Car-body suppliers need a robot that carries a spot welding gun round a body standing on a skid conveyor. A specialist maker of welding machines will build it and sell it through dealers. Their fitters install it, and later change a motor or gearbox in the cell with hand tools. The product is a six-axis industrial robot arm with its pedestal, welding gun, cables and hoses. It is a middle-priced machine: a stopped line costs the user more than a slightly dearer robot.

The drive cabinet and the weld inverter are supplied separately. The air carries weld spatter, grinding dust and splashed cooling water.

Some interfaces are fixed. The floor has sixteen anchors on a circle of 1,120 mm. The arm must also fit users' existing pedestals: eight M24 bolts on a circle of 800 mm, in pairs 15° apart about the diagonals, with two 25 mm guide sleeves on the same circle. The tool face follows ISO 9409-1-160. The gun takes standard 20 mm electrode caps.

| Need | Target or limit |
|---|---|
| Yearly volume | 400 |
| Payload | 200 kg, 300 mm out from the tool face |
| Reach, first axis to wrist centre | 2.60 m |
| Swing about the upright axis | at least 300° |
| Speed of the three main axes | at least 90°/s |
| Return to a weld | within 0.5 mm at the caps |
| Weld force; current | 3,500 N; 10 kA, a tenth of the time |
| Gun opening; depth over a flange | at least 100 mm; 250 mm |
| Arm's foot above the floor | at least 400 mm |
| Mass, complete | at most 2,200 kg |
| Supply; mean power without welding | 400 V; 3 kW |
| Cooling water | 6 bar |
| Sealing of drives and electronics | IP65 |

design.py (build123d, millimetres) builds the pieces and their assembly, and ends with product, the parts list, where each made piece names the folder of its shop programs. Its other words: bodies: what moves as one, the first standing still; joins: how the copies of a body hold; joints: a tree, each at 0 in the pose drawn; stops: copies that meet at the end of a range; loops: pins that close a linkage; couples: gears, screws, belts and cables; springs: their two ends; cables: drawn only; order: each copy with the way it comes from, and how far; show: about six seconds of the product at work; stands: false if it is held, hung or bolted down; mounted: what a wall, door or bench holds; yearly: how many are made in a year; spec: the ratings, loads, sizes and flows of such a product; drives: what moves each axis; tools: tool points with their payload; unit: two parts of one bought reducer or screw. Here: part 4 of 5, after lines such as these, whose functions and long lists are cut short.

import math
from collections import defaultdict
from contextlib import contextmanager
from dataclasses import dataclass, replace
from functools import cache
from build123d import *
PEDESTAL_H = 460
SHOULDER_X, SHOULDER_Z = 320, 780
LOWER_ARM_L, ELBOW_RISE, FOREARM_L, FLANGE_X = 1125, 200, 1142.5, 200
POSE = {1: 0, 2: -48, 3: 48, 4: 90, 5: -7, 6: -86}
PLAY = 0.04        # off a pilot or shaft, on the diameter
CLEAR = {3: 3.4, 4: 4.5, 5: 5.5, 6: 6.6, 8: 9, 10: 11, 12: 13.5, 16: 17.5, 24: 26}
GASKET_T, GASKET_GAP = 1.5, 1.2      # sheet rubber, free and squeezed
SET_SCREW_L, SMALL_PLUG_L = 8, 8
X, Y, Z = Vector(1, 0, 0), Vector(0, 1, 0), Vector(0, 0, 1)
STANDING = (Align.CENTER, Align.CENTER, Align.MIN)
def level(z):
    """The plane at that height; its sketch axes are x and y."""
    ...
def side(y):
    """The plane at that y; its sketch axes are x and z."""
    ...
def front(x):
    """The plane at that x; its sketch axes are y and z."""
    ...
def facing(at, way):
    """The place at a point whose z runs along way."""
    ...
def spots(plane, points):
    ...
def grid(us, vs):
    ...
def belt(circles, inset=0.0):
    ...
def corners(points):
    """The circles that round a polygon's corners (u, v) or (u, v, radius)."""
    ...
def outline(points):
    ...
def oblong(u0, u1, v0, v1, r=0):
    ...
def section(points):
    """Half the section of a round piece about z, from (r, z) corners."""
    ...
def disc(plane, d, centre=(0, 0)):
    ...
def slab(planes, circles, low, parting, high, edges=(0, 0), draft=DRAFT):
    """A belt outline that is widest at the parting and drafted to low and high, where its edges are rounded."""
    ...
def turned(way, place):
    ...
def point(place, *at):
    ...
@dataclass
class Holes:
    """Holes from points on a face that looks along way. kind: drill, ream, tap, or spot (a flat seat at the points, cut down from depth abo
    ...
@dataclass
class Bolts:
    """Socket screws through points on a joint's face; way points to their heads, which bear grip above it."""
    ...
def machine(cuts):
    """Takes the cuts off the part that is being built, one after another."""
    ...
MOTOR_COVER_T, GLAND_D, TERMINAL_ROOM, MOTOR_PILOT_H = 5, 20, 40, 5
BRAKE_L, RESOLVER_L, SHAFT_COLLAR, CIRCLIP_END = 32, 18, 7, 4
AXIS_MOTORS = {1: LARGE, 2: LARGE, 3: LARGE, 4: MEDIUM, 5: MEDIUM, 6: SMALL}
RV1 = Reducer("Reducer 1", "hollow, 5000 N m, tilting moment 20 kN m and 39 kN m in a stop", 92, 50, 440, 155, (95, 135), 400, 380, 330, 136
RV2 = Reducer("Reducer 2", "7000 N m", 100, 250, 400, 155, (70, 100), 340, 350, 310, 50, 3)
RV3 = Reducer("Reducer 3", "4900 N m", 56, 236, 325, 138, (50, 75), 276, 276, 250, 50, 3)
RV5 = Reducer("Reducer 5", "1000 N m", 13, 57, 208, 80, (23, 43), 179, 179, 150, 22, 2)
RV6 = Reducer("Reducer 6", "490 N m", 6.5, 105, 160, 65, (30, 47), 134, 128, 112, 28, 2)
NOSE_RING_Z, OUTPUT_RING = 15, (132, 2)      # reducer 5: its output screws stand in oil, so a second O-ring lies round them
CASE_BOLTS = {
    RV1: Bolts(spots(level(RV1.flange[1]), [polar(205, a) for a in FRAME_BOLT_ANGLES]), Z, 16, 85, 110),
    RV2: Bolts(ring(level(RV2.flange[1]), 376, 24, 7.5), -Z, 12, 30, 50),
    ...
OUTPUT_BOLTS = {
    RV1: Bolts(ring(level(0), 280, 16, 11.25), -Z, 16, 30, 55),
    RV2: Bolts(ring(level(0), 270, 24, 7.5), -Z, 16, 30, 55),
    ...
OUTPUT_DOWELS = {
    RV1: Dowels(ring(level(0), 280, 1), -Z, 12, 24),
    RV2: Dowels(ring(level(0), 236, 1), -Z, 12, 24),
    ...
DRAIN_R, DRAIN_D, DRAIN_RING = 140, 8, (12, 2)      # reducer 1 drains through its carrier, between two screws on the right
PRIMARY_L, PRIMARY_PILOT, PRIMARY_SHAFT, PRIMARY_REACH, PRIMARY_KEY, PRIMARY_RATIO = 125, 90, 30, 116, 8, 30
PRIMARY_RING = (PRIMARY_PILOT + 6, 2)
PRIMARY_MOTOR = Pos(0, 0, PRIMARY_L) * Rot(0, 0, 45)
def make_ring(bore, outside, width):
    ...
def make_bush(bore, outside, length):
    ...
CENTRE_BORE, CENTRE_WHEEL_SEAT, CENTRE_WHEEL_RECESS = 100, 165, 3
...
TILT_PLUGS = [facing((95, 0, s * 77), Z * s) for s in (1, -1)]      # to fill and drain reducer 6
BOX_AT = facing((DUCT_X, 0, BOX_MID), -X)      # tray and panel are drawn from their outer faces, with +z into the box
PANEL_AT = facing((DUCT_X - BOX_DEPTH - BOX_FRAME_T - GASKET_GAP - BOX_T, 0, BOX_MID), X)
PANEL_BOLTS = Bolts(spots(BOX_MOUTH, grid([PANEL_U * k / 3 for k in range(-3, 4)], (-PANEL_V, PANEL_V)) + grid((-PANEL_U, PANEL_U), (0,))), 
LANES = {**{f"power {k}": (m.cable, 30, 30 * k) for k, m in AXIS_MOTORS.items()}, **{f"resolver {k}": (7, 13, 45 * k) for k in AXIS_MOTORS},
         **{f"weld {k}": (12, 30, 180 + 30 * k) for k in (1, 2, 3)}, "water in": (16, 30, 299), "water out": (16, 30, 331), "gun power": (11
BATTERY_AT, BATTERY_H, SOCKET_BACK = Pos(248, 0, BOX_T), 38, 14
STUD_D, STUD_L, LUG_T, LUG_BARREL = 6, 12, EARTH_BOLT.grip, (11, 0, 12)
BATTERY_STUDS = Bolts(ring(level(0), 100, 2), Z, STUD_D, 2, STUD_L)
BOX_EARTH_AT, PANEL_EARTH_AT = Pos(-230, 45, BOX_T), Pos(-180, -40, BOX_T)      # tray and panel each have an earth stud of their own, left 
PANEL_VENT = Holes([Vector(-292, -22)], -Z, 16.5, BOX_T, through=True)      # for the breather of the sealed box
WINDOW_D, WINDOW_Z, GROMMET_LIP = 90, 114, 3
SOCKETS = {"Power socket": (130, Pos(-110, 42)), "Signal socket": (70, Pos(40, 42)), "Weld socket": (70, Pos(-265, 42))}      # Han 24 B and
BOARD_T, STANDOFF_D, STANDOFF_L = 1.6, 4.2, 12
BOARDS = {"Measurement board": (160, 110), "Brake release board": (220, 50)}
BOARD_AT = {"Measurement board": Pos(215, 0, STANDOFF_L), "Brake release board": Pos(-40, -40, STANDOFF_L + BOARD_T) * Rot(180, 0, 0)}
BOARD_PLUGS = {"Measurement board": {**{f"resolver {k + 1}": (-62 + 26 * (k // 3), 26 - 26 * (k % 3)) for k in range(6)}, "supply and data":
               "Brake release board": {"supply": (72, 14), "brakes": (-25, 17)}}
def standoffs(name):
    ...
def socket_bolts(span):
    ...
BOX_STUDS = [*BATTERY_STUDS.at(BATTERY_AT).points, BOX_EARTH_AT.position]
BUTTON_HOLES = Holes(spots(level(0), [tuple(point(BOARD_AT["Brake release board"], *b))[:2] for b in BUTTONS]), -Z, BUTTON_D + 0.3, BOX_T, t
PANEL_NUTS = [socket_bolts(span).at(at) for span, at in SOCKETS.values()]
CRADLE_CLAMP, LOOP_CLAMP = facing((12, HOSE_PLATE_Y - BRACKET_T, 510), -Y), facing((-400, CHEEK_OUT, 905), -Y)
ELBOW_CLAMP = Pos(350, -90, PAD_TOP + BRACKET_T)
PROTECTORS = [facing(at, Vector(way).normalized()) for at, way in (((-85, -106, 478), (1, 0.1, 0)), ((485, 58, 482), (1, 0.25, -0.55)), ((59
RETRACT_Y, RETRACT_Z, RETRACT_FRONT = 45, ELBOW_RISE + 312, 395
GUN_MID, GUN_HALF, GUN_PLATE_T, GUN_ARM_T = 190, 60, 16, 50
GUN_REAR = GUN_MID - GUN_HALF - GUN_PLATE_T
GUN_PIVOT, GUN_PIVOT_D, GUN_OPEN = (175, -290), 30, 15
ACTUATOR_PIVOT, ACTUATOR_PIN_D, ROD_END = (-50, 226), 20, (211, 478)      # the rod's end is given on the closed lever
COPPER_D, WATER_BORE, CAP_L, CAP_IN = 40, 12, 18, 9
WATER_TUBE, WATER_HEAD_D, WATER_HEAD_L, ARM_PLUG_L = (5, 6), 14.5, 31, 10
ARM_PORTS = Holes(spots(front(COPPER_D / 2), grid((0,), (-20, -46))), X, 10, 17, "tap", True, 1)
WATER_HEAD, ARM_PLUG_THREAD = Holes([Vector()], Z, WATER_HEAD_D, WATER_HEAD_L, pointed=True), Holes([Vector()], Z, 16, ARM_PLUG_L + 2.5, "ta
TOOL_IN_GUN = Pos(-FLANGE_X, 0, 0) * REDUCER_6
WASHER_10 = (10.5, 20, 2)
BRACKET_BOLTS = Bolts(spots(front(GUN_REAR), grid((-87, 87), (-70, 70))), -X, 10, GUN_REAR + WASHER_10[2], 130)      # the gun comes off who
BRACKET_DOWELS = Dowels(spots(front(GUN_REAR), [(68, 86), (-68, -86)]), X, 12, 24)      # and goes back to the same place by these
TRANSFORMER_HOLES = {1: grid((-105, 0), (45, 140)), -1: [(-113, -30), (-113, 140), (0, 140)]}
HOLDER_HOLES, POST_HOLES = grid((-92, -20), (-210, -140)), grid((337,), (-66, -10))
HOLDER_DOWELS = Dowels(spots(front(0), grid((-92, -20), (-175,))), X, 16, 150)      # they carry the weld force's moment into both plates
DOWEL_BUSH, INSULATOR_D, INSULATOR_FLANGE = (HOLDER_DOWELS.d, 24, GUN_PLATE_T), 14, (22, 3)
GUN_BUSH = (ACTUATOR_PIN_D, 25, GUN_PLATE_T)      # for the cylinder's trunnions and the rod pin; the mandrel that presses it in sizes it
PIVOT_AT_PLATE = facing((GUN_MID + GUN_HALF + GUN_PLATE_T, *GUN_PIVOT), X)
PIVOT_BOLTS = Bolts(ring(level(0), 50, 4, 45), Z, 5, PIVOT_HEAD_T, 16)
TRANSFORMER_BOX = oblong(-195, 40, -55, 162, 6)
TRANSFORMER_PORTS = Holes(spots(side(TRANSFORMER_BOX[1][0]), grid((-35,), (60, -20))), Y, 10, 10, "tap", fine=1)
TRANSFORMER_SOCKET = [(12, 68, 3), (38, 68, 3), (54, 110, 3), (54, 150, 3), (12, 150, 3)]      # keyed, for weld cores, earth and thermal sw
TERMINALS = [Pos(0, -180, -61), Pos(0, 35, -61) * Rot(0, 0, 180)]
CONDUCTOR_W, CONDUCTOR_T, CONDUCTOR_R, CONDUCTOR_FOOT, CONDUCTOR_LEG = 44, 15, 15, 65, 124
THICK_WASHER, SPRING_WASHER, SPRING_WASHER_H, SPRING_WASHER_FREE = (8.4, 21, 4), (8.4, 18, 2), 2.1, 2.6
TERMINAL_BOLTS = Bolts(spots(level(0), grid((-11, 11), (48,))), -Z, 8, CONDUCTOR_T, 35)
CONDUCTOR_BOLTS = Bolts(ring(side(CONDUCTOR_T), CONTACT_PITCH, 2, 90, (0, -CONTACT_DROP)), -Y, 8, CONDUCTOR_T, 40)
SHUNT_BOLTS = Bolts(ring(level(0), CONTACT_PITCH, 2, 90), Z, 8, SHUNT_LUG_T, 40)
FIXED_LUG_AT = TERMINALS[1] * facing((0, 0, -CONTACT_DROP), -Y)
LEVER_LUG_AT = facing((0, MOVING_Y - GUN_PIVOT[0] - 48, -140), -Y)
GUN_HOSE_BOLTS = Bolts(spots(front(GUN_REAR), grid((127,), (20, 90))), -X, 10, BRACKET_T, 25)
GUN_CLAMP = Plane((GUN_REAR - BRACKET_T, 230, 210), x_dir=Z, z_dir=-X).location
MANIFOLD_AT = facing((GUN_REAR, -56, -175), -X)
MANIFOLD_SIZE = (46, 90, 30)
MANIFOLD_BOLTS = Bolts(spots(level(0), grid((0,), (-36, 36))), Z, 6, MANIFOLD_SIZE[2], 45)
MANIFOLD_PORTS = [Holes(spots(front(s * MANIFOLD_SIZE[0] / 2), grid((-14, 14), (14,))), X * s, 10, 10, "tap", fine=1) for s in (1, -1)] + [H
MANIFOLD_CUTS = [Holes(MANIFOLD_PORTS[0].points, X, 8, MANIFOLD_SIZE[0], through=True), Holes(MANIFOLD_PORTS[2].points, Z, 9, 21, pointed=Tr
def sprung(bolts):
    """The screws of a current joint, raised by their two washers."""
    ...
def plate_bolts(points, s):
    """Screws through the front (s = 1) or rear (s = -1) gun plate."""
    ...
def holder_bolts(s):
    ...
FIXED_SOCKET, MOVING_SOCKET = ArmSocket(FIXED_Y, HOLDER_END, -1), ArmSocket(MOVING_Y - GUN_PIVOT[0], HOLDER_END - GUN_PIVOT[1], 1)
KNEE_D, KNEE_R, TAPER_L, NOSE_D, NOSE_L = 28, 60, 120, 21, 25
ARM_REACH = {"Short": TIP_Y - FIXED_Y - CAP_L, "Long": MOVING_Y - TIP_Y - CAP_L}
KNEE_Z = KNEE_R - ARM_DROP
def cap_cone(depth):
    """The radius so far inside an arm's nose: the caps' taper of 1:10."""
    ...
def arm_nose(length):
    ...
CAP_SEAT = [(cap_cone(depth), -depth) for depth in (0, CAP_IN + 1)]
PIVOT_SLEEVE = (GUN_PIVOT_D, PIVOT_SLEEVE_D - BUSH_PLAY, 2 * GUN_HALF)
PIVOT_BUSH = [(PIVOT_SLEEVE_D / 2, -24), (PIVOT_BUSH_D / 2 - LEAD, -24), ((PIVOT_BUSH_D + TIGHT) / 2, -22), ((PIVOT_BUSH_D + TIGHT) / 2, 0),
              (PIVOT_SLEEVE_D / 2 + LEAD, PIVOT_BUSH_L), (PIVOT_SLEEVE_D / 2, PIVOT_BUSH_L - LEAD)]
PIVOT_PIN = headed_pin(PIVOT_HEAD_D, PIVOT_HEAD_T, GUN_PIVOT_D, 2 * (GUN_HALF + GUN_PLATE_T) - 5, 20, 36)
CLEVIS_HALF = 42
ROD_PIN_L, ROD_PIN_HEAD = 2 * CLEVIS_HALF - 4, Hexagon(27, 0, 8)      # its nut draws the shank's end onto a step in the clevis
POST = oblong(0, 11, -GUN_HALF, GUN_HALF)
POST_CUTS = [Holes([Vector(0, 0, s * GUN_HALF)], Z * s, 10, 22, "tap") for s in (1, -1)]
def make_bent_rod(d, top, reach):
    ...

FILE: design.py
def make_copper_arm(length):
    nose, r = arm_nose(length), (COPPER_D - PLAY) / 2      # as drawn, h9
    with BuildPart() as part:
        add(make_bent_rod(KNEE_D, 0, ARM_REACH[length] - NOSE_L))
        revolve(section([(0, 0), (r, 0), (r, KNEE_Z + TAPER_L), (KNEE_D / 2, KNEE_Z), (0, KNEE_Z)]), Axis.Z)
        revolve(nose * section([(0, 0), (NOSE_D / 2, 0), (KNEE_D / 2, -NOSE_L), (0, -NOSE_L)]), Axis(nose.position, Y))
        add(make_bent_rod(WATER_BORE, 0, ARM_REACH[length]), mode=Mode.SUBTRACT)
        revolve(nose * section([(0, 0), *CAP_SEAT, (0, CAP_SEAT[1][1])]), Axis(nose.position, Y), mode=Mode.SUBTRACT)
        machine([WATER_HEAD, ARM_PLUG_THREAD, ARM_PORTS])
    return part.part


def make_water_tube(length):
    """The arm's plug keeps its flange on the step between the ports; the water enters by a cross hole."""
    bore, outside = WATER_TUBE
    with BuildPart() as part:
        add(make_bent_rod(outside, -WATER_HEAD_L, ARM_REACH[length]))
        extrude(disc(level(-WATER_HEAD_L), WATER_HEAD_D - 0.1), 2, Z)
        extrude(disc(level(-WATER_HEAD_L), 9), WATER_HEAD_L - ARM_PLUG_L, Z)
        add(make_bent_rod(bore, 0, ARM_REACH[length]), mode=Mode.SUBTRACT)
        extrude(disc(front(0), 4, (0, ARM_PORTS.points[0].Z)), WATER_HEAD_D, both=True, mode=Mode.SUBTRACT)
    return part.part


def make_electrode_cap():
    return make_turned([(0, CAP_L), (10, CAP_L, 7), (10, 1), (cap_cone(-1), 1), (cap_cone(CAP_IN), -CAP_IN), (4, -CAP_IN), (4, 6), (0, 6)])


def make_pivot_bush():
    return make_turned(PIVOT_BUSH)


def make_pivot_pin():
    return make_turned(PIVOT_PIN, [PIVOT_BOLTS.holes()])


def make_pivot_sleeve():
    return make_ring(*PIVOT_SLEEVE)


def make_insulating_bush():
    return make_bush(*DOWEL_BUSH)


def make_insulating_sleeve():
    bore, r, (flange, thickness) = WASHER_10[0] / 2, INSULATOR_D / 2 - 0.1, INSULATOR_FLANGE
    return make_turned([(bore, 0.5 - GUN_PLATE_T), (r, 0.5 - GUN_PLATE_T), (r, 0), (flange / 2, 0), (flange / 2, thickness), (bore, thickness)])


def rod_pin(play=PLAY):
    return headed_pin(32, ROD_PIN_HEAD.high, ACTUATOR_PIN_D, ROD_PIN_L, 12, 25, play)


def make_rod_pin():
    return make_turned(rod_pin(), [ROD_PIN_HEAD])


def make_gun_post():
    return make_turned(POST, POST_CUTS)


def make_water_manifold():
    with BuildPart() as part:
        Box(*MANIFOLD_SIZE, align=STANDING)
        machine(MANIFOLD_CUTS)
    return part.part


TRANSFORMER_TAPS = [plate_bolts(TRANSFORMER_HOLES[s], s).at(Pos(-GUN_MID)).taps() for s in (1, -1)] + [sprung(TERMINAL_BOLTS).at(at).taps() for at in TERMINALS] + [TRANSFORMER_PORTS]


def make_transformer():
    face = TRANSFORMER_BOX[0][0]
    with BuildPart() as part:
        extrude(front(0) * outline(TRANSFORMER_BOX), GUN_HALF, both=True)
        for x in range(-32, 33, 16):
            extrude(side(face) * outline(oblong(x - 4, x + 4, 42, 152, 2)), 4, Y, mode=Mode.SUBTRACT)
        sink_screws(spots(side(face), grid((-48, 48), (56, 138))), -Y, 5)
        extrude(side(face) * outline(oblong(-52, 52, -42, 30, 4)), 3, -Y)
        extrude(side(face - 1) * outline(oblong(-44, 44, -34, 22, 2)), 2, -Y, mode=Mode.SUBTRACT)
        sink_screws(spots(side(face - 1), [(8, 0), (8, -12), (24, -6)]), -Y, 4)
        extrude(side(TRANSFORMER_BOX[1][0]) * belt(corners(TRANSFORMER_SOCKET), -3), 10, Y)
        extrude(side(TRANSFORMER_BOX[1][0]) * outline(TRANSFORMER_SOCKET), 10, Y, mode=Mode.SUBTRACT)
        for at in TERMINALS:
            extrude(at * outline(oblong(-24, 24, 22, CONDUCTOR_FOOT)), 8, Z)
        machine(TRANSFORMER_TAPS)
    return part.part


ACTUATOR_HALF, ACTUATOR_REAR, ACTUATOR_NOSE, ACTUATOR_ROD_D = 55, -150, 185, 30
ACTUATOR_BOX_H, ACTUATOR_SOCKET_H = 38, 48
ACTUATOR_STROKE = 160      # 133 shut the gun; the rest is for the arms' spring and the caps' wear


def make_actuator_case():
    """Its origin is between its trunnions; the rod leaves along +y."""
    h = ACTUATOR_HALF
    with BuildPart() as part:
        extrude(side(ACTUATOR_REAR) * outline(oblong(-h, h, -h, h, 14)), 300, Y)
        extrude(side(ACTUATOR_REAR) * outline(oblong(12 - h, h - 12, 12 - h, h - 12, 20)), 3, -Y)
        extrude(disc(side(0), 70), ACTUATOR_NOSE, Y)
        extrude(disc(front(0), 40), GUN_HALF - 0.1, both=True)
        extrude(disc(front(0), ACTUATOR_PIN_D - PLAY), GUN_HALF + GUN_PLATE_T, both=True)
        extrude(disc(side(ACTUATOR_NOSE), ACTUATOR_ROD_D + PLAY), 300, -Y, mode=Mode.SUBTRACT)
        extrude(disc(side(-62), 50 + PLAY), 40 + ACTUATOR_STROKE, Y, mode=Mode.SUBTRACT)
        add(slab(level, corners(oblong(-42, 42, ACTUATOR_REAR + 6, ACTUATOR_REAR + 86, 10)), h - 1, h - 1, h + ACTUATOR_BOX_H, (0, 6)))      # the motor's terminal box
        for x in (-24, 24):      # sockets for power and resolver
            extrude(disc(level(h), 22, (x, ACTUATOR_REAR + 30)), ACTUATOR_SOCKET_H, Z)
        sink_screws(spots(side(ACTUATOR_REAR), grid((-44, 44), (-44, 44))), -Y, 5)
    return part.part


def make_actuator_rod():
    """Its origin is in the eye of its insulated clevis."""
    with BuildPart() as part:
        extrude(front(0) * outline([(-85, -22), (24, -22, 21), (24, 22, 21), (-85, 22)]), CLEVIS_HALF, both=True)
        extrude(front(0) * outline(oblong(-68, 30, -30, 30)), GUN_ARM_T / 2 + 0.2, both=True, mode=Mode.SUBTRACT)
        machine([Holes([X * CLEVIS_HALF], X, d, depth) for d, depth in ((ACTUATOR_PIN_D, ROD_PIN_L), (CLEAR[12], 2 * CLEVIS_HALF))])
        extrude(disc(side(-85), ACTUATOR_ROD_D), 280, -Y)
        extrude(disc(side(-325), 50), 40, -Y)
    return part.part


# ---------------------------------------------------------------- Where the links stand
BASE = Pos(0, 0, PEDESTAL_H)
FRAME = BASE * Rot(0, 0, POSE[1])
LOWER = FRAME * Pos(SHOULDER_X, 0, SHOULDER_Z) * Rot(0, POSE[2], 0)
HOUSING = LOWER * Pos(0, 0, LOWER_ARM_L) * Rot(0, POSE[3], 0)
WRIST = HOUSING * Pos(FOREARM_L, 0, ELBOW_RISE) * Rot(POSE[4], 0, 0)
FOREARM = WRIST * FOREARM_IN_WRIST
TILT = WRIST * Rot(0, POSE[5], 0)
GUN = TILT * Pos(FLANGE_X, 0, 0) * Rot(POSE[6], 0, 0)
EAR_AT, PIVOT_AT = point(LOWER, CRANK[0], BALANCER_Y, CRANK[1]), point(FRAME, PIVOT_X, BALANCER_Y, PIVOT_Z)
BALANCER_L = (EAR_AT - PIVOT_AT).length
BALANCER = Plane(PIVOT_AT, x_dir=Y.cross(EAR_AT - PIVOT_AT), z_dir=EAR_AT - PIVOT_AT).location
EAR = Plane(EAR_AT, x_dir=EAR_AT - PIVOT_AT, z_dir=-Y).location
PISTON_AT = BALANCER * Pos(0, 0, BALANCER_L + PISTON_Z)
GUN_PLANE = GUN * Pos(GUN_MID, 0, 0)
GUN_LEVER = GUN_PLANE * Pos(0, *GUN_PIVOT) * Rot(GUN_OPEN, 0, 0)
CLEVIS_AT, ACTUATOR_AT = point(GUN_LEVER, 0, *ROD_END), point(GUN_PLANE, 0, *ACTUATOR_PIVOT)
ACTUATOR = Plane(ACTUATOR_AT, x_dir=turned(X, GUN), z_dir=turned(X, GUN).cross(CLEVIS_AT - ACTUATOR_AT)).location
CLEVIS = ACTUATOR * Pos(0, (CLEVIS_AT - ACTUATOR_AT).length, 0)

# ---------------------------------------------------------------- Copies, in their order of assembly
PLACES, BODIES, JOINS, BENCHES = defaultdict(list), defaultdict(list), [], [[]]


def copy(piece, body, place):
    PLACES[piece].append(place)
    BODIES[body].append(name := f"{piece}-{len(PLACES[piece])}")
    return name


def put(names, way, travel):
    BENCHES[-1].append({"put": list(names), **({"from": way, "travel": travel} if BENCHES[-1] else {})})
    return names


def put_along(name, *moves):
    BENCHES[-1].append({"put": [name], "path": list(moves)})


def fit(piece, body, place, travel=100, way=Z):
    """One copy, which comes from way in its own frame."""
    return put([copy(piece, body, place)], turned(way, place), travel)[0]


@contextmanager
def bench(name, way, travel):
    """What is fitted within is built aside, and then comes from way."""
    BENCHES.append([])
    yield
    steps = BENCHES.pop()
    BENCHES[-1].append({"group": name, "steps": steps})
    put(["@" + name], way, travel)


def screw(bolts, body, frame, beyond=10):
    put([copy(bolts.name, body, frame * facing(p, bolts.way)) for p in bolts.heads], turned(bolts.way, frame), bolts.length + beyond)


def press(piece, body, place, into, travel=60, way=Z):
    JOINS.append([name := fit(piece, body, place, travel, way), into, "press"])
    return name


def dowel(pins, body, frame, into, sign=1):
    """A round pin, or else the pilot on the frame's z axis, centres a joint; a diamond pin clocks it, with its lands square to the line between the two."""
    *centring, clocking = pins.points
    size, way, sunk = f"{pins.d}x{pins.length}", pins.way * sign, Pos(0, 0, -pins.length / 2)
    centre = centring[0] if centring else Z * clocking.Z
    if centring:
        press(f"Dowel {size}", body, frame * facing(centre, way) * sunk, into, 30)
    press(f"Diamond pin {size}", body, frame * Plane(clocking, x_dir=centre - clocking, z_dir=way).location * sunk, into, 30)


def plug(body, place):
    fit("Oil plug", body, place, 30)


def close(cover, gasket, bolts, body, frame, travel=30, flip=Pos()):
    """A cover on its gasket; gives the cover's place."""
    put([copy(gasket, body, frame * flip)], turned(bolts.way, frame), travel)
    fit(cover, body, place := frame * Pos(bolts.way * GASKET_GAP), travel, bolts.way)
    screw(bolts, body, place)
    return place


def fit_earth_lug(place):
    fit("Earth lug", "base", place, 20)
    fit("Locknut M6", "base", place * Pos(0, 0, LUG_T), 20)


def fit_cable_clamp(name, body, place, travel=15):
    fit("Clamp stud", body, place * Pos(0, 0, CLAMP_STUD.grip), travel + 5)
    fit(name, body, place, travel)


def bearing(name, place, inner_body, outer_body, travel, way=Z):
    return put([copy(f"{name} inner ring", inner_body, place), copy(f"{name} outer ring", outer_body, place)], turned(way, place), travel)


def fit_reducer(rv, case, output, gear, travel, way):
    """case, output and gear are each a body and a place."""
    return put([copy(f"{rv.name} {part}", *where) for part, where in (("case", case), ("output", output), ("input gear", gear))], turned(way, case[1]), travel)


def fit_case_o_ring(rv, body, place, way):
    fit(f"{rv.name} O-ring", body, place * Pos(0, 0, rv.flange[1] - 0.3 * rv.cord), 60, way)


MOTOR_PLACES = {}


def fit_motor(axis, body, place, turn=0.0, pinion=None):
    """A motor with its cover and glands; its keyed shaft slides into a gearbox's input gear, or takes its pinion with it."""
    m = AXIS_MOTORS[axis]
    MOTOR_PLACES[axis], rotor_body, rotor_at, rear = (m, body, place), f"rotor {axis}", place * Rot(0, 0, turn), m.length - TERMINAL_ROOM
    with bench(f"motor {axis}", turned(Z, place), 330):
        parts = put([copy(f"{m.name} stator", body, place), copy(f"{m.name} rotor", rotor_body, rotor_at),
                     copy(f"{m.name} brake", body, place * Pos(0, 0, rear - BRAKE_L)), copy(f"{m.name} resolver", body, place * Pos(0, 0, rear))], Z, 0)
        fit(f"{m.name} O-ring", body, place * Pos(0, 0, 0.3 * m.o_ring[1]), 90, -Z)
        if pinion:
            press(f"Axis {axis} pinion", rotor_body, end := rotor_at * Pos(0, 0, CIRCLIP_END - m.shaft_length), parts[1], m.shaft_length, -Z)
            fit(f"{m.name} circlip", rotor_body, end * Rot(180, 0, 0), 10)
    screw(m.bolts, body, place)
    cover = close(f"{m.name} cover", f"{m.name} gasket", m.cover_bolts, body, place)
    put([copy("Cable gland", body, cover * Pos(p)) for p in m.glands.points], turned(Z, place), 30)


def fit_dampers(name, places, bolts, body, frame):
    for at in places:
        fit(name, body, frame * at, 30)
        screw(bolts, body, frame * at)


def fit_hose_fittings(ports, body, frame):
    put([copy("Hose fitting", body, frame * facing(p, ports.way)) for p in ports.points], turned(ports.way, frame), 20)


def fit_clamp(body, place, insert=False):
    base = fit("Clamp base", body, place)
    if insert:
        put([liner := copy("Clamp insert", body, Plane(point(place, 0, 0, CLAMP_RISE), x_dir=Z, z_dir=turned(-X, place)).location)], turned(Z, place), 60)
        JOINS.append([liner, base, "clamp"])
    fit("Clamp cap", body, place)
    screw(CLAMP_BOLTS, body, place)


def build_pedestal():
    floor = fit("Floor flange", "base", Pos())
    drum = fit("Drum", "base", Pos(0, 0, FLOOR_T))
    ribs = put([copy("Pedestal rib", "base", Rot(0, 0, a) * Pos(0, RIB_T / 2, FLOOR_T) * Rot(90, 0, 0)) for a in FOOT_ANGLES], Z, 450)
    top = fit("Top plate", "base", BASE)
    JOINS.extend([[drum, floor, "weld"], [top, drum, "weld"], *([rib, other, "weld"] for rib in ribs for other in (floor, drum, top))])      # MAG; a rib stands under each foot
    for p in SLEEVES:
        press("Guide sleeve", "base", BASE * Pos(p - Z * SEAT_T), top)


def build_base():
    reducer = BASE * REDUCER_1
    with bench("robot base", Z, 200):
        base = fit("Base", "base", BASE)
        dowel(OUTPUT_DOWELS[RV1], "base", reducer, base, -1)
        fit("Drain O-ring", "base", reducer * Pos(0, -DRAIN_R, 0.3 * DRAIN_RING[1]), 150)
        fit_reducer(RV1, ("frame", FRAME * REDUCER_1), ("base", reducer), ("centre gear", reducer), 200, Z)
        screw(OUTPUT_BOLTS[RV1], "base", reducer)
        with bench("cable tube", -Z, 400):
            fit("Cable tube", "base", tube := BASE * Pos(0, 0, DECK_LOW))
            fit("Tube O-ring", "base", tube * Pos(0, 0, TUBE_RING_Z), TUBE_L)
        screw(TUBE_BOLTS, "base", tube)
        fit("Tube liner", "base", tube, 400, -Z)
        screw(LINER_BOLTS, "base", tube)
        fit_cable_clamp("Base cable clamp", "base", BASE * BASE_CLAMP)
        for port in (DECK_DRAIN, SKIRT_DRAIN):
            fit_hose_fittings(port, "base", BASE)
        fit("Small oil plug", "base", BASE * facing(SKIRT_DRAIN.points[0] - Y * SKIRT_DRAIN.depth, -Y), 20)
        for p in WATER_PORTS.points:
            fit("Water coupling", "base", BASE * facing(p, Y), 40)
    put([copy("Foot washer", "base", BASE * Pos(p)) for p in FOOT_BOLTS.heads], Z, 100)
    put([copy("Foot bolt", "base", BASE * Pos(p + Z * FOOT_WASHER[2])) for p in FOOT_BOLTS.heads], Z, 120)
    fit("Breather", "base", BASE * BREATHER_AT, 20)
    fit("Duct cover", "base", BASE)
    screw(DUCT_BOLTS, "base", BASE)
    with bench("connection box", -X, 100):
        tray = fit("Connection box", "base", box := BASE * BOX_AT)
        JOINS.append([fit("Box frame", "base", box, 20), tray, "weld"])      # TIG
        for p in BOX_STUDS:
            press("Clinch stud", "base", box * Pos(p.X, p.Y), tray, 20, -Z)
        JOINS.append([fit("Window grommet", "base", box, 20, -Z), tray, "snap"])
    screw(BOX_BOLTS, "base", BASE)
    fit_earth_lug(box * BOX_EARTH_AT)
    fit("Earth lug", "base", BASE * BASE_EARTH_AT, 20)
    screw(EARTH_BOLT, "base", BASE * BASE_EARTH_AT)
    fit("Battery", "base", box * BATTERY_AT, 160)
    put([copy("Locknut M6", "base", box * BATTERY_AT * Pos(p)) for p in BATTERY_STUDS.heads], -X, 160)
    fit("Panel gasket", "base", box, 30)
    with bench("connector panel", -X, 100):
        sheet = fit("Connector panel", "base", panel := BASE * PANEL_AT)
        for bolts in PANEL_NUTS:
            for p in bolts.points:
                press(f"Clinch nut M{bolts.size}", "base", panel * facing(p - bolts.way * BOX_T, -bolts.way), sheet, 10)
        press("Clinch stud", "base", panel * PANEL_EARTH_AT * Pos(0, 0, -BOX_T), sheet, 20, -Z)
        fit_earth_lug(panel * PANEL_EARTH_AT)
        put([copy("Release button", "base", panel * Pos(p)) for p in BUTTON_HOLES.points], -X, 20)
        put([copy("Button nut", "base", panel * Pos(p + Z * BOX_T)) for p in BUTTON_HOLES.points], X, 20)
        fit("Breather", "base", panel * facing(PANEL_VENT.points[0], -Z), 20)
        fit("Breather nut", "base", panel * Pos(PANEL_VENT.points[0] + Z * BOX_T), 20)
        for name in BOARDS:
            for at in standoffs(name):
                press("Standoff", "base", panel * at, sheet, 30, -Z)
            put([copy(name, "base", panel * BOARD_AT[name])], X, 40)
            screw(Bolts([at.position + Z * STANDOFF_L for at in standoffs(name)], Z, 3, BOARD_T, 8), "base", panel)
        for name, (span, at) in SOCKETS.items():
            fit(name, "base", panel * at, 40, -Z)
            screw(socket_bolts(span), "base", panel * at, 50)
    screw(PANEL_BOLTS, "base", box * Pos(0, 0, GASKET_GAP))


def build_frame():
    fit("Centre wheel", "centre gear", wheel := FRAME * REDUCER_1 * Pos(0, 0, CENTRE_WHEEL_SEAT - CENTRE_WHEEL_RECESS))
    screw(CENTRE_WHEEL_BOLTS, "centre gear", wheel)
    fit_case_o_ring(RV1, "frame", FRAME * REDUCER_1, Z)
    with bench("frame", Z, 200):
        frame = fit("Frame", "frame", FRAME)
        press("Tube wiper", "frame", FRAME * Pos(0, 0, TABLE_TOP - TUBE_WIPER[2]), frame, 120, -Z)
        press("Tube seal", "frame", FRAME * Pos(0, 0, CHAMBER_TOP), frame, 100, -Z)
        fit("Stop pin", "frame", FRAME * STOP_PIN_AT, 50)
        fit("Set screw", "frame", FRAME * STOP_SCREW_AT * Pos(0, 0, STOP_GROOVE_R + SET_SCREW_L), 45)
    screw(CASE_BOLTS[RV1], "frame", FRAME * REDUCER_1)
    for at in FRAME_PLUGS:
        plug("frame", FRAME * at)
    fit_dampers("Damper", SHOULDER_STOPS.dampers, DAMPER_BOLT, "frame", FRAME)
    fit_cable_clamp("Cable clamp", "frame", FRAME * FRAME_CLAMP)
    fit("Signal lamp", "frame", FRAME * LAMP_AT, 40)
    fit_motor(1, "frame", FRAME * MOTOR_1, turn=180 / PINION_1.teeth, pinion=PINION_1)


def build_lower_arm():
    case, output = FRAME * REDUCER_2, LOWER * REDUCER_2_ON_ARM
    fit_case_o_ring(RV2, "frame", case, -Z)
    with bench("gearbox 2", turned(-Z, case), 200):
        parts = fit_reducer(RV2, ("frame", case), ("lower arm", output), ("rotor 2", case), 0, -Z)
        dowel(OUTPUT_DOWELS[RV2], "lower arm", output, parts[1])
    screw(CASE_BOLTS[RV2], "frame", case)
    fit("Lower arm", "lower arm", LOWER, 150, -Y)
    screw(OUTPUT_BOLTS[RV2], "lower arm", output)
    fit_dampers("Elbow damper", ELBOW_STOPS.dampers, DAMPER_BOLT, "lower arm", LOWER)
    for at in INNER_CLAMPS:      # closed on the harness at the bench, and drawn in with it by the hub's opening
        put_along(copy("Cable clamp", "lower arm", LOWER * at), Y * 3, turned(-Vector(at.position.X, 0, at.position.Z), LOWER), Y * -150)
    screw(ARM_BOSS_BOLTS, "lower arm", LOWER)
    fit("Cable guard", "lower arm", LOWER * GUARD_AT)
    screw(GUARD_BOLTS, "lower arm", LOWER * GUARD_AT)
    fit_motor(2, "frame", FRAME * MOTOR_2)


def build_balancer():
    guide_at, along, half = BALANCER * Pos(0, 0, CAN_FRONT), turned(Z, BALANCER), EAR_BEARING[2] / 2
    with bench("balancer", -along, 800):
        can = fit("Balancer housing", "balancer", BALANCER)
        put([copy("Small oil plug", "balancer", BALANCER * Pos(p - Z * CAN_PLUG_SINK)) for p in CAN_PLUGS.points], along, 20)
        for s in (1, -1):
            press("Trunnion bush", "balancer", BALANCER * facing((0, s * (BOSS_HALF - TRUNNION_BUSH[2]), 0), Y * s), can)
        with bench("rod guide", along, 250):
            guide = fit("Rod guide", "balancer", guide_at)
            press("Rod bush", "balancer", guide_at * Pos(0, 0, ROD_WIPER_Z - ROD_BUSH[2]), guide, 90)
            press("Rod bush", "balancer", guide_at * Pos(0, 0, -GUIDE_L), guide, 60, -Z)
            press("Rod wiper", "balancer", guide_at * Pos(0, 0, ROD_WIPER_Z), guide)
        screw(GUIDE_BOLTS, "balancer", guide_at)
        for name, z in SPRING_SEATS.items():
            fit(name, "balancer", PISTON_AT * Pos(0, 0, z), 600, -Z)
        with bench("piston", -along, 750):
            fit("Piston rod", "balancer rod", PISTON_AT * Pos(0, 0, PISTON_HUB))
            fit("Piston", "balancer rod", PISTON_AT, 80, -Z)
            fit("Piston nut", "balancer rod", PISTON_AT * Rot(180, 0, 0), 50)
        fit("Rear plate", "balancer", BALANCER, 50, -Z)
        screw(REAR_BOLTS, "balancer", BALANCER)
        plug("balancer", BALANCER * facing(REAR_PORT.points[0], -Z))
        with bench("link ear", along, 60):
            ear = fit("Link ear", "balancer rod", EAR)
            press("Ear seal", "balancer rod", EAR * Pos(0, 0, -half - 1) * Rot(180, 0, 0), ear, 30)
            bearing("Ear bearing", EAR * Pos(0, 0, -half), "lower arm", "balancer rod", 60)
            cover = fit("Ear cover", "balancer rod", EAR * Pos(0, 0, EAR_HALF), 30)
            screw(EAR_BOLTS, "balancer rod", EAR * Pos(0, 0, EAR_HALF))
            press("Ear seal", "balancer rod", EAR * Pos(0, 0, half + 3), cover, 30)
            for flip in (0, 180):
                fit("Ear spacer", "lower arm", EAR * Rot(flip, 0, 0) * Pos(0, 0, half), 40)
        fit("Set screw", "balancer rod", EAR * Pos(EAR_LOCK.points[0]), 15)
    for at in TRUNNIONS:
        fit("Trunnion pin", "frame", FRAME * at, 120)
        screw(TRUNNION_BOLTS, "frame", FRAME * at)
    fit("Ear pin", "lower arm", LOWER * facing((CRANK[0], EAR_PIN_Y, CRANK[1]), -Y), 200)
    put_along(copy("Locknut M20", "lower arm", LOWER * facing((CRANK[0], SHOULDER_Y, CRANK[1]), Y)), Y * 28, turned(Vector(CRANK[0], 0, CRANK[1]) * 0.45, LOWER), Y * -400)

def build_upper_arm():
    case, output, on_axis = HOUSING * REDUCER_3, LOWER * REDUCER_3_ON_ARM, lambda x, way=X: HOUSING * facing((x, 0, ELBOW_RISE), way)
    dowel(OUTPUT_DOWELS[RV3], "lower arm", output, "Lower arm-1", -1)
    with bench("upper arm", Y, 200):
        housing = fit("Arm housing", "arm housing", HOUSING)
        front_rings = bearing("Front bearing", on_axis(FRONT_BEARING_X), "forearm", "arm housing", 100)
        press("Front seal", "arm housing", on_axis(NOSE_X - FRONT_SEAL[2] - 1), housing)
        forearm = fit("Forearm", "forearm", FOREARM, 600)
        fit("Setting ring", "forearm", FOREARM * Pos(0, 0, SETTING_RING_Z), 160, -Z)
        rear_rings = bearing("Rear bearing", on_axis(GEAR_ROOM_X), "forearm", "arm housing", 160, -Z)
        JOINS.extend([[front_rings[0], forearm, "press"], [front_rings[1], housing, "press"], [rear_rings[1], housing, "press"]])
        press("Wheel key", "forearm", FOREARM * FOREARM_KEY_AT, forearm, 20)
        press("Axis 4 wheel", "forearm", FOREARM * Pos(0, 0, NUT_Z), forearm, 130, -Z)
        fit("Shaft nut", "forearm", FOREARM * Pos(0, 0, NUT_Z - NUT[2]), 80, -Z)
        dowel(GEAR_COVER_DOWELS, "arm housing", HOUSING, housing)
        fit("Housing gasket", "arm housing", HOUSING, 60, -X)
        cover = fit("Housing cover", "arm housing", lid := HOUSING * Pos(-FIBRE_GAP), 60, -X)
        screw(GEAR_COVER_BOLTS, "arm housing", lid)
        press("Rear seal", "arm housing", on_axis(CASE_X - FIBRE_GAP - 8, -X), cover)
        fit("Cable guide", "arm housing", lid * GUIDE_4_AT)
        screw(GUIDE_4_BOLTS, "arm housing", lid * GUIDE_4_AT)
        with bench("eccentric ring", -X, 50):
            fit("Eccentric ring", "arm housing", eccentric := lid * ECCENTRIC_AT * Rot(0, 0, ECCENTRIC_TURN))
            fit("Eccentric O-ring", "arm housing", eccentric * Pos(0, 0, ECCENTRIC_RING_Z), 20, -Z)
        with bench("primary gearbox", -X, 150):
            primary, shaft = lid * PRIMARY, lid * PRIMARY * Rot(0, 0, 180 / PINION_4.teeth + math.degrees(PRIMARY_SHIFT[1] / PINION_4.r))
            parts = put([copy("Primary gearbox case", "arm housing", primary), copy("Primary gearbox output", "pinion 4", shaft), copy("Primary gearbox input", "rotor 4", primary)], Z, 0)
            fit("Primary gearbox O-ring", "arm housing", primary * Pos(0, 0, 0.3 * PRIMARY_RING[1]), 120, -Z)
            press("Axis 4 pinion", "pinion 4", shaft * Pos(0, 0, -PRIMARY_REACH), parts[1], 60, -Z)      # shrunk on at 150 C, so that no force goes through the gearbox's bearings
            fit("Pinion circlip", "pinion 4", shaft * facing((0, 0, -PRIMARY_REACH), -Z), 10)
        screw(PRIMARY_BOLTS, "arm housing", lid)
        fit_motor(4, "arm housing", primary * PRIMARY_MOTOR, -45)
        for place in [HOUSING * at for at in HOUSING_PLUGS] + [lid * at for at in COVER_PLUGS]:
            plug("arm housing", place)
        fit_case_o_ring(RV3, "arm housing", case, -Z)
        fit_reducer(RV3, ("arm housing", case), ("lower arm", output), ("rotor 3", case), 260, -Z)
        screw(CASE_BOLTS[RV3], "arm housing", case)
    screw(OUTPUT_BOLTS[RV3], "lower arm", output)
    fit_motor(3, "arm housing", HOUSING * MOTOR_3)
    fit_cable_clamp("Cable clamp", "arm housing", HOUSING * HOUSING_CLAMP)


def build_wrist():
    case, output, gears = WRIST * REDUCER_5, TILT * REDUCER_5, lambda x: WRIST * facing((x, -WRIST_GEAR_Y, 0), -Y)
    dowel(WRIST_DOWEL, "forearm", FOREARM, "Forearm-1")
    with bench("wrist", X, 100):
        fork = fit("Wrist fork", "forearm", WRIST)
        fit_dampers("Wrist damper", WRIST_DAMPERS, WRIST_DAMPER_BOLTS, "forearm", WRIST)
        with bench("tilt housing", turned(X, WRIST), 300):
            tilt, sixth, flange = fit("Tilt housing", "tilt", TILT), TILT * REDUCER_6, GUN * TOOL_IN_GUN
            fit_case_o_ring(RV6, "tilt", sixth, -Z)
            with bench("gearbox 6", turned(-Z, sixth), 80):
                parts = fit_reducer(RV6, ("tilt", sixth), ("tool", flange), ("rotor 6", sixth), 0, -Z)
                dowel(OUTPUT_DOWELS[RV6], "tool", flange, parts[1])
            screw(CASE_BOLTS[RV6], "tilt", sixth)
            for at in TILT_PLUGS:
                fit("Small oil plug", "tilt", TILT * at, 20)
            fit_motor(6, "tilt", TILT * MOTOR_6 * Rot(0, 0, 90), -90)
            fit("Edge bush", "tilt", TILT * TRUNNION_5_AT, 30)
            fit("Motor hood", "tilt", TILT, 120, -X)
            screw(HOOD_BOLTS, "tilt", TILT)
            fit("Tool flange", "tool", flange, 40, -Z)
            screw(OUTPUT_BOLTS[RV6], "tool", flange)
        with bench("gearbox 5", turned(Z, case), 100):
            parts = fit_reducer(RV5, ("forearm", case), ("tilt", output), ("wheel 5", case), 0, Z)
            fit("Reducer 5 O-ring", "forearm", case * Pos(0, 0, NOSE_RING_Z), 20, -Z)
            fit("Output O-ring", "tilt", output * Pos(0, 0, 0.3 * OUTPUT_RING[1]), 20, -Z)
            dowel(OUTPUT_DOWELS[RV5], "tilt", output, parts[1])
        screw(CASE_BOLTS[RV5], "forearm", case)
        screw(OUTPUT_BOLTS[RV5], "tilt", output)
        with bench("trunnion", turned(Y, WRIST), 80):      # a sleeve on the bearing's outer ring drives it into the fork
            trunnion = fit("Tilt trunnion", "tilt", TILT * TRUNNION_5_AT)
            rings = bearing("Tilt bearing", WRIST * facing((0, TILT_BEARING_Y, 0), Y), "tilt", "forearm", 80, -Z)
            JOINS.extend([[trunnion, rings[0], "press"], [rings[1], fork, "press"]])
            press("Trunnion grommet", "tilt", TILT * TRUNNION_5_AT, trunnion, 80, -Z)
        screw(TRUNNION_5_BOLTS, "tilt", TILT * TRUNNION_5_AT)
        fit_motor(5, "forearm", WRIST * MOTOR_5 * Rot(0, 0, 90), turn=180 / PINION_5.teeth - 90, pinion=PINION_5)
        press("Axis 5 wheel", "wheel 5", gears(0), parts[2], 40)      # keyed and shrunk on at 150 C, as the pinions are
        fit("Wheel circlip", "wheel 5", gears(0) * Pos(0, 0, WRIST_GEAR_W), 10)
        fit("Idler pin", "forearm", WRIST * IDLER_AT, 40)
        with bench("idler", turned(-Y, WRIST), 40):
            idler = fit("Axis 5 idler", "idler", hub := WRIST * facing((IDLER_X, -WRIST_GEAR_Y - WRIST_GEAR_W, 0), Y) * Rot(0, 0, 180))
            JOINS.append([bearing("Idler bearing", hub * Pos(0, 0, IDLER_BEARING_Z), "forearm", "idler", 30, -Z)[1], idler, "press"])
            fit("Idler circlip", "idler", hub * Pos(0, 0, IDLER_BEARING_Z - IDLER_CIRCLIP[2]), 10, -Z)
        fit("Idler washer", "forearm", gears(IDLER_X) * Pos(0, 0, IDLER_BEARING[2]), 20)
        screw(IDLER_BOLT, "forearm", WRIST * IDLER_AT)
        cover = close("Wrist gear cover", "Wrist gasket", WRIST_COVER_BOLTS, "forearm", WRIST, 100)
        for at in WRIST_PLUGS:
            plug("forearm", cover * at)
    for p in WRIST_BOLTS.points:
        screw(replace(WRIST_BOLTS, points=[p]), "forearm", FOREARM)
    fit_cable_clamp("Forearm cable clamp", "forearm", FOREARM * FOREARM_CLAMP, 160)
    fit_cable_clamp("Wrist cable clamp", "forearm", WRIST * WRIST_CLAMP)
    close("Wrist cable cover", "Wrist gasket", CABLE_COVER_BOLTS, "forearm", WRIST, 60, Pos(0, CABLE_FACE + GEAR_FACE) * Rot(180, 0, 0))
    close("Forearm hatch", "Hatch gasket", HATCH_BOLTS, "forearm", FOREARM)


def fit_electrode(socket, length, body, frame, holder):
    top, name = frame * socket.top, f"{length} copper arm"
    with bench(name.lower(), turned(-Z, top), 140):
        arm = fit(name, body, top)
        press("Electrode cap", body, top * arm_nose(length), arm, 30)
        BENCHES[-1].append({"put": [copy(f"{length} water tube", body, top)], "in_place": "threaded"})
        fit("Arm plug", body, top, 20)
    JOINS.append([arm, holder, "clamp"])
    screw(socket.bolts, body, frame)
    fit_hose_fittings(socket.ports, body, frame)


def screw_contact(bolts, body, frame):
    for piece, rise in (("Thick washer M8", 0), ("Conical washer M8", THICK_WASHER[2])):
        put([copy(piece, body, frame * facing(p + bolts.way * rise, bolts.way)) for p in bolts.heads], turned(bolts.way, frame), 10)
    screw(sprung(bolts), body, frame)


def fit_gun_plate(name, s):
    plate, inside = fit(name, "tool", GUN), front(GUN_MID + s * GUN_HALF)
    press("Gun bush", "tool", GUN * facing(*spots(inside, [ACTUATOR_PIVOT]), X * s), plate, 30)
    for p in HOLDER_DOWELS.points:
        press("Insulating bush", "tool", GUN * facing(p + inside.origin, X * s), plate, 30)


def build_gun():
    out = turned(X, GUN)
    fit_gun_plate("Rear gun plate", -1)
    with bench("transformer", out, 100):
        fit("Transformer", "tool", GUN_PLANE)
        fit_hose_fittings(TRANSFORMER_PORTS, "tool", GUN_PLANE)
        for at in TERMINALS:
            fit("Conductor", "tool", GUN_PLANE * at, 40, -Z)
            screw_contact(TERMINAL_BOLTS, "tool", GUN_PLANE * at)
        fit("Shunt lug", "tool", lug := GUN_PLANE * FIXED_LUG_AT, 30)
        screw_contact(through := replace(SHUNT_BOLTS, length=50), "tool", lug)
        for piece, rise in (("Thick washer M8", 0), ("Nut M8", THICK_WASHER[2])):
            put([copy(piece, "tool", lug * facing(p - Z * (CONDUCTOR_T + rise), -Z)) for p in through.points], turned(-Z, lug), 18)
    fit("Holder packing", "tool", GUN_PLANE * Pos(-GUN_HALF), 150, X)
    with bench("fixed arm", out, 150):
        fit_electrode(FIXED_SOCKET, "Short", "tool", GUN_PLANE, holder := fit("Fixed holder", "tool", GUN_PLANE))
    screw_contact(CONDUCTOR_BOLTS, "tool", GUN_PLANE * TERMINALS[0])
    fit("Holder packing", "tool", GUN_PLANE * Pos(GUN_ARM_T / 2), 60, X)
    put([copy("Gun post", "tool", GUN_PLANE * facing(p, X)) for p in spots(front(0), POST_HOLES)], out, 60)
    with bench("moving arm", out, 200):
        lever = fit("Gun lever", "gun lever", GUN_LEVER)
        for s in (1, -1):
            press("Pivot bush", "gun lever", GUN_LEVER * facing((s * GUN_ARM_T / 2, 0, 0), X * s), lever)
            press("Gun bush", "gun lever", GUN_LEVER * facing((s * (GUN_ARM_T / 2 - GUN_BUSH[2]), *ROD_END), X * s), lever, 30)
        fit("Pivot sleeve", "tool", GUN_PLANE * facing((-GUN_HALF, *GUN_PIVOT), X), 140)
        fit_electrode(MOVING_SOCKET, "Long", "gun lever", GUN_LEVER, lever)
        fit("Shunt lug", "gun lever", GUN_LEVER * LEVER_LUG_AT, 30)
        screw_contact(SHUNT_BOLTS, "gun lever", GUN_LEVER * LEVER_LUG_AT)
        put([copy("Actuator case", "actuator", ACTUATOR), copy("Actuator rod", "actuator rod", CLEVIS)], turned(-Y, ACTUATOR), 100)
        fit("Rod pin", "actuator rod", CLEVIS * facing((CLEVIS_HALF, 0, 0), X), 130)
        fit("Washer M12", "actuator rod", nut := CLEVIS * facing((-CLEVIS_HALF, 0, 0), -X), 40)
        fit("Locknut M12", "actuator rod", nut * Pos(0, 0, 2.5), 40)
    with bench("front plate", out, 60):
        fit_gun_plate("Front gun plate", 1)
    for p in HOLDER_DOWELS.points:
        press(f"Dowel {HOLDER_DOWELS.d}x{HOLDER_DOWELS.length}", "tool", GUN_PLANE * facing(p - X * HOLDER_DOWELS.length / 2, X), holder, 160)
    fit("Pivot pin", "tool", GUN * PIVOT_AT_PLATE, 200)
    screw(PIVOT_BOLTS, "tool", GUN * PIVOT_AT_PLATE)
    fit("Washer M20", "tool", nut := GUN * facing((GUN_REAR, *GUN_PIVOT), -X), 50)
    fit("Locknut M20", "tool", nut * Pos(0, 0, 3), 50)
    for s in (1, -1):
        for hole in TRANSFORMER_HOLES[s] + POST_HOLES:
            screw(plate_bolts([hole], s), "tool", GUN)
        for piece, rise in (("Insulating sleeve", 0), ("Washer M10", INSULATOR_FLANGE[1])):
            put([copy(piece, "tool", GUN * facing(p + X * s * rise, X * s)) for p in plate_bolts(HOLDER_HOLES, s).heads], out * s, 30)
        screw(holder_bolts(s), "tool", GUN)
    with bench("water manifold", -out, 40):
        fit("Water manifold", "tool", GUN * MANIFOLD_AT)
        for ports in MANIFOLD_PORTS:
            fit_hose_fittings(ports, "tool", GUN * MANIFOLD_AT)
    screw(MANIFOLD_BOLTS, "tool", GUN * MANIFOLD_AT)


def mount_gun():
    out = turned(X, GUN)
    dowel(TOOL_DOWEL, "tool", GUN * TOOL_IN_GUN, "Tool flange-1")
    bracket = fit("Gun bracket", "tool", GUN, 50, X)
    screw(TOOL_BOLTS, "tool", GUN * TOOL_IN_GUN)
    dowel(BRACKET_DOWELS, "tool", GUN, bracket)
    with bench("gun", out, 150):
        build_gun()
    for p in BRACKET_BOLTS.heads:      # in between the wrist's cheeks
        for piece, way, travel in (("Washer M10", X, 5), (BRACKET_BOLTS.name, -X, BRACKET_BOLTS.length + 5)):
            put_along(copy(piece, "tool", GUN * facing(p, way)), -out * travel, turned(Y, GUN) * 2 * p.Y)


def build_dress_pack():
    fit("Hose plate", "frame", FRAME, 60, -Y)
    screw(HOSE_PLATE_BOLTS, "frame", FRAME)
    fit_clamp("frame", FRAME * CRADLE_CLAMP)
    with bench("hose arm", Y, 120):
        fit("Hose arm", "frame", FRAME)
        fit_clamp("frame", FRAME * LOOP_CLAMP, insert=True)
    screw(HOSE_ARM_BOLTS, "frame", FRAME)
    for at in ARM_CLAMPS:
        fit_clamp("lower arm", LOWER * at)
    fit("Dress plate", "arm housing", HOUSING)
    fit_clamp("arm housing", HOUSING * ELBOW_CLAMP)
    fit("Retract unit", "arm housing", HOUSING, 150)
    screw(DRESS_BOLTS, "arm housing", HOUSING)
    fit("Conduit support", "forearm", WRIST * SUPPORT_AT, 30)
    screw(SUPPORT_BOLTS, "forearm", WRIST * SUPPORT_AT)
    fit("Gun hose plate", "tool", GUN, 40, -X)
    screw(GUN_HOSE_BOLTS, "tool", GUN)
    fit_clamp("tool", GUN * GUN_CLAMP)
    # Sleeve and rings are split, and close into the conduit's corrugations.
    fit("Ball sleeve", "lower arm", LOWER * ARM_CLAMPS[1] * facing((-CLAMP_W / 2, 0, CLAMP_RISE), -X), 20)
    for at in PROTECTORS:
        fit("Conduit protector", "arm housing", HOUSING * at, 20)


for build in (build_pedestal, build_base, build_frame, build_lower_arm, build_balancer, build_upper_arm, build_wrist, mount_gun, build_dress_pack):
    build()


# ---------------------------------------------------------------- Cables and hoses
def leg(body, frame, *points):
    """Stations (x, y, z) or (x, y, z, heading) on a body."""
    return [(body, point(frame, *p[:3]), turned(Vector(p[3]).normalized(), frame) if len(p) > 3 else None) for p in points]


def headed(stations):
    """Gives each station that has no heading the mean of its two chords."""
    chords = [(b[1] - a[1]).normalized() for a, b in zip(stations, stations[1:])] or [Z]
    return [(body, p, (u + v).normalized() if way is None else way) for (body, p, way), u, v in zip(stations, chords[:1] + chords, chords + chords[-1:])]


def lane(trunk, r, angle):
    """A way beside a bundle's middle; at its start, 0 degrees is above it."""
    stations, last = [], headed(trunk)[0][2]
    aside = (Z - last * last.Z).normalized().rotate(Axis((0, 0, 0), last), angle) * r
    for body, p, way in headed(trunk):
        aside, last = aside - (last + way) * (aside.dot(way) / (1 + last.dot(way))), way
        stations.append((body, p + aside, way))
    return stations


def cable(d, finish, *legs):
    return {"d": d, "finish": finish, "through": [list(station) for station in headed(sum(legs, []))]}


def clamped(body, place, sign=1):
    return leg(body, place, *[(sign * x, 0, CLAMP_RISE, X * sign) for x in (-25, 25)])


def gripped(body, place, clamp="Cable clamp"):
    return leg(body, place, *[(x, 0, CABLE_CLAMPS[clamp][1], X) for x in (-10, 10)])


def into_motor(axis, k):
    """Through gland k to the socket under it."""
    m, body, place = MOTOR_PLACES[axis]
    return leg(body, place * Pos(m.glands.points[k]), (0, 0, 20, -Z), (0, 0, -MOTOR_COVER_T - m.box - TERMINAL_ROOM, -Z))


def from_panel(at, depth):
    """Out of a socket or board behind the connector panel."""
    return leg("base", BASE * PANEL_AT * at, (0, 0, depth, Z))


def from_socket(name, u, v=0):
    return from_panel(SOCKETS[name][1] * Pos(u, v), SOCKET_BACK)


def from_board(name, plug):
    at = point(BOARD_AT[name], *BOARD_PLUGS[name][plug])
    return from_panel(Pos(at.X, at.Y), STANDOFF_L + BOARD_T)


def back(stations):
    return [(body, p, -way) for body, p, way in stations[::-1]]


def at_fitting(body, frame, ports, k):
    return leg(body, frame * facing(ports.points[k], ports.way), (0, 0, 16, Z))


RUBBER, RED, GREEN, EARTH = "black rubber", "#b3262e plastic", "#2f6b55 plastic", "#9acd32 plastic"
THROUGH_BASE = (leg("base", BASE, (DUCT_X - 8, 0, WINDOW_Z, X), (DUCT_X + 6, 0, WINDOW_Z, X)) + gripped("base", BASE * BASE_CLAMP, "Base cable clamp")
                + leg("base", BASE, (-160, 0, 42, X), (-75, 0, 42, X), (0, 0, 112, Z)) + leg("frame", FRAME, (0, 0, 360, Z)))      # clear of the floor when the robot is set down
UP_THE_ARM = (leg("frame", FRAME, (45, -85, 428, (0.6, -0.8, 0))) + gripped("frame", FRAME * FRAME_CLAMP) + leg("frame", FRAME, (272, -268, 510)) + leg("lower arm", LOWER, (-100, -280, -95), (62, -232, 70))
              + [s for at in INNER_CLAMPS[::-1] for s in gripped("lower arm", LOWER * at)] + leg("lower arm", LOWER, (30, -240, 880), (20, -250, 1030))
              + leg("arm housing", HOUSING, (-20, -292, 50), (-105, -275, 160), (-15, -290, 285), (65, -185, 310)) + gripped("arm housing", HOUSING * HOUSING_CLAMP)
              + leg("arm housing", HOUSING, (-180, -100, 390), (-232, -45, 398, (-0.4, 1, 0))))
THROUGH_FOREARM = (leg("arm housing", HOUSING, (-300, 20, 375), (-405, 15, 285), (-338, 0, ELBOW_RISE, X)) + gripped("forearm", FOREARM * FOREARM_CLAMP, "Forearm cable clamp")
                   + leg("forearm", WRIST, (-400, 0, 0, X)))
LOWER_CONDUIT = (clamped("frame", FRAME * CRADLE_CLAMP) + leg("frame", FRAME, (215, -445, 545), (345, -390, 700)) + leg("lower arm", LOWER, (55, -365, 170)) + clamped("lower arm", LOWER * ARM_CLAMPS[0])
                 + leg("lower arm", LOWER * ARM_CLAMPS[1], (-110, 0, CLAMP_RISE, X), (25, 0, CLAMP_RISE, X)) + leg("arm housing", HOUSING, (-150, -345, 90), (-290, -245, 270), (-240, -150, 430))
                 + leg("arm housing", HOUSING * PROTECTORS[0], (0, 0, 0, Z)) + clamped("arm housing", HOUSING * ELBOW_CLAMP))
UPPER_CONDUIT = (leg("arm housing", HOUSING, (RETRACT_FRONT - 30, RETRACT_Y, RETRACT_Z, X)) + [s for at in PROTECTORS[1:] for s in leg("arm housing", HOUSING * at, (0, 0, 0, Z))]
                 + leg("forearm", WRIST * SUPPORT_AT * SUPPORT_RING, (0, 0, 0, Z)) + leg("tilt", HOUSING, (1190, 225, 165, X)) + clamped("tool", GUN * GUN_CLAMP))
TO_THE_HOSE_ARM = (leg("frame", FRAME, (55, 40, 444, (0.9, 0.75, 0.3)), (108, 102, 522, (0.1, 0.25, 1)), (95, 100, 740), (60, 35, 880), (-60, 2, 890), (-240, 0, 880))
                   + clamped("frame", FRAME * LOOP_CLAMP, -1)[:1])
ROUND_THE_BALANCER = (clamped("frame", FRAME * LOOP_CLAMP, -1)[1:] + leg("frame", FRAME, (-535, -120, 905), (-480, -340, 840), (-395, -455, 690), (-315, -475, 572), (-190, -478, 508)) + LOWER_CONDUIT
                      + leg("arm housing", HOUSING, (470, -30, 366, Y), (380, 45, 358, -X), (290, 45, 358, -X)))
OVER_THE_GUN = leg("tool", GUN, (40, 205, 390), (90, 150, 500), (205, 110, 420), (320, 120, 325), (315, 225, 312), (215, 255, 318), (120, 185, 312), (55, 108, 232), (118, 94, 154, X))
CABLES = []


def through_base(name, start):
    """From the panel through the box's grommet and the duct, and up the cable tube."""
    way = lane(THROUGH_BASE, *LANES[name][1:])
    across = way[0][1] - start[0][1]
    return start + [("base", start[0][1] + across / 2, (across - X * min(0.7 * math.hypot(across.Y, across.Z), across.X)).normalized())] + way


def from_coupling(name, k):
    """From a water coupling across the duct to the base's clamp, and up the cable tube."""
    bends = [[(-300, 120, 150), (-312, 62, 112)], [(-345, 90, 152)]][k]
    return leg("base", BASE, (*(WATER_PORTS.points[k] - Y * COUPLING_L), -Y), *bends) + lane(THROUGH_BASE, *LANES[name][1:])[2:]


def through_axis_5(k):
    """From the fork's clamp round the slack loop, through the trunnion's insert, and along motor 6 under its hood."""
    name, (x, z) = list(GROMMET_HOLES.items())[k]
    aside = math.copysign(CABLE_CLAMPS["Wrist cable clamp"][0] - LANES[name][0], z) / 2
    return (leg("forearm", WRIST, (-300, 142, -z, X)) + gripped("forearm", WRIST * WRIST_CLAMP * Pos(0, aside), "Wrist cable clamp")
            + leg("forearm", WRIST, (38, 143, -70 - z, X), (73 + z, 143, -35, Z), (38, 143, z, -X))
            + leg("tilt", TILT, (x, 110, z, -Y), (x, TILT_HALF + 1, z, -Y), (-20, 52, z, -X), (-121, 52, z, -X), (-150, 26, 3.5 * z)))


def lay_harness():
    """A power cable (k = 0) and a resolver cable (k = 1) to each motor."""
    for axis in range(1, 7):
        for k, (s, name) in enumerate(((1, f"power {axis}"), (-1, f"resolver {axis}"))):
            d, way = LANES[name][0], through_base(name, from_board("Measurement board", name) if k else from_socket("Power socket", 14 * axis - 38, 8))
            if axis < 3:
                way += leg("frame", FRAME, (-68, 62, 405 + 13 * (2 * axis + k - 2), (-1, 1, 0.5)), (-112 - 12 * k, 95 + 15 * axis, 570))
            else:
                way += lane(UP_THE_ARM, (CABLE_CLAMPS["Cable clamp"][0] - d) / 2, 90 * axis + 45 * k)
            if axis > 4:
                way += lane(THROUGH_FOREARM, 10.5 - d / 2, 180 * axis + 90 * k) + leg("forearm", WRIST, (-345, 55, s * (51 - 7.5 * axis), Y), (-345, 100, s * (51 - 7.5 * axis), Y))
            way += {1: leg("frame", FRAME, (30 * s - 58, 150 - 28 * s, 705)),
                    2: leg("frame", FRAME, (20, 250, 720 + 8 * s), (250 + 59 * s, 440 + 8 * s, 775, X)),
                    3: leg("arm housing", HOUSING, (-225, 120, 375 + 7 * s), (-40, 215, 290 + 7 * s), (150 + 8 * s, 310, 120), (100 + 45 * s, 420 + 8 * s, 15)),
                    4: leg("arm housing", HOUSING, (-330, 120, 365 + 7 * s), (-628, PINION_Y - 30 * s, 315 + 20 * s, -X), (-708, PINION_Y, 258 - 5 * s, -Z)),
                    5: leg("forearm", WRIST, (-308, 140, -15 * s)),
                    6: through_axis_5(k)}[axis]
            CABLES.append(cable(d, RUBBER, way, into_motor(axis, k)))
    CABLES.append(cable(CABLE_CLAMPS["Forearm cable clamp"][0], "black plastic", THROUGH_FOREARM))      # the protective hose, slit polyamide
    for start, end in ((from_socket("Power socket", 45, -8), from_board("Brake release board", "supply")), (from_socket("Power socket", 10, -8), from_board("Brake release board", "brakes")),
                       (from_socket("Signal socket", 15), from_board("Measurement board", "supply and data"))):
        CABLES.append(cable(7, "grey plastic", start, [("base", (start[0][1] + end[0][1]) / 2 + X * 45, None)], back(end)))
    for k, finish in enumerate((RED, RUBBER)):
        CABLES.append(cable(2, finish, leg("base", BASE * BOX_AT * BATTERY_AT, (20 * k - 10, 0, BATTERY_H, Z)), lane(back(from_board("Measurement board", "battery")), 1.25, 90 + 180 * k)))
    for k, at in enumerate((PANEL_AT * PANEL_EARTH_AT, BOX_AT * BOX_EARTH_AT, BASE_EARTH_AT)):
        start, lug = from_socket("Power socket", 6 * k - 30, -10), leg("base", BASE * at, (*LUG_BARREL, -Z))
        CABLES.append(cable(4.5, EARTH, start, [] if k else [("base", (start[0][1] + lug[0][1]) / 2 + X * 40, None)], lug))
    CABLES.append(cable(LANES["lamp"][0], RUBBER, through_base("lamp", from_socket("Signal socket", 0)), leg("frame", FRAME, (-68, 62, 460, (-1, 1, 0.5)), (-140, 90, 600), (-150, 85, 720)),
                        leg("frame", FRAME * LAMP_AT, (0, 24, 16, -Y))))
    CABLES.append(cable(10, RUBBER, at_fitting("base", BASE, DECK_DRAIN, 0), leg("base", BASE, (0, -DRAIN_R - 42, SKIRT_DRAIN.points[0].Z, -Y)), back(at_fitting("base", BASE, SKIRT_DRAIN, 0))))      # oil drain
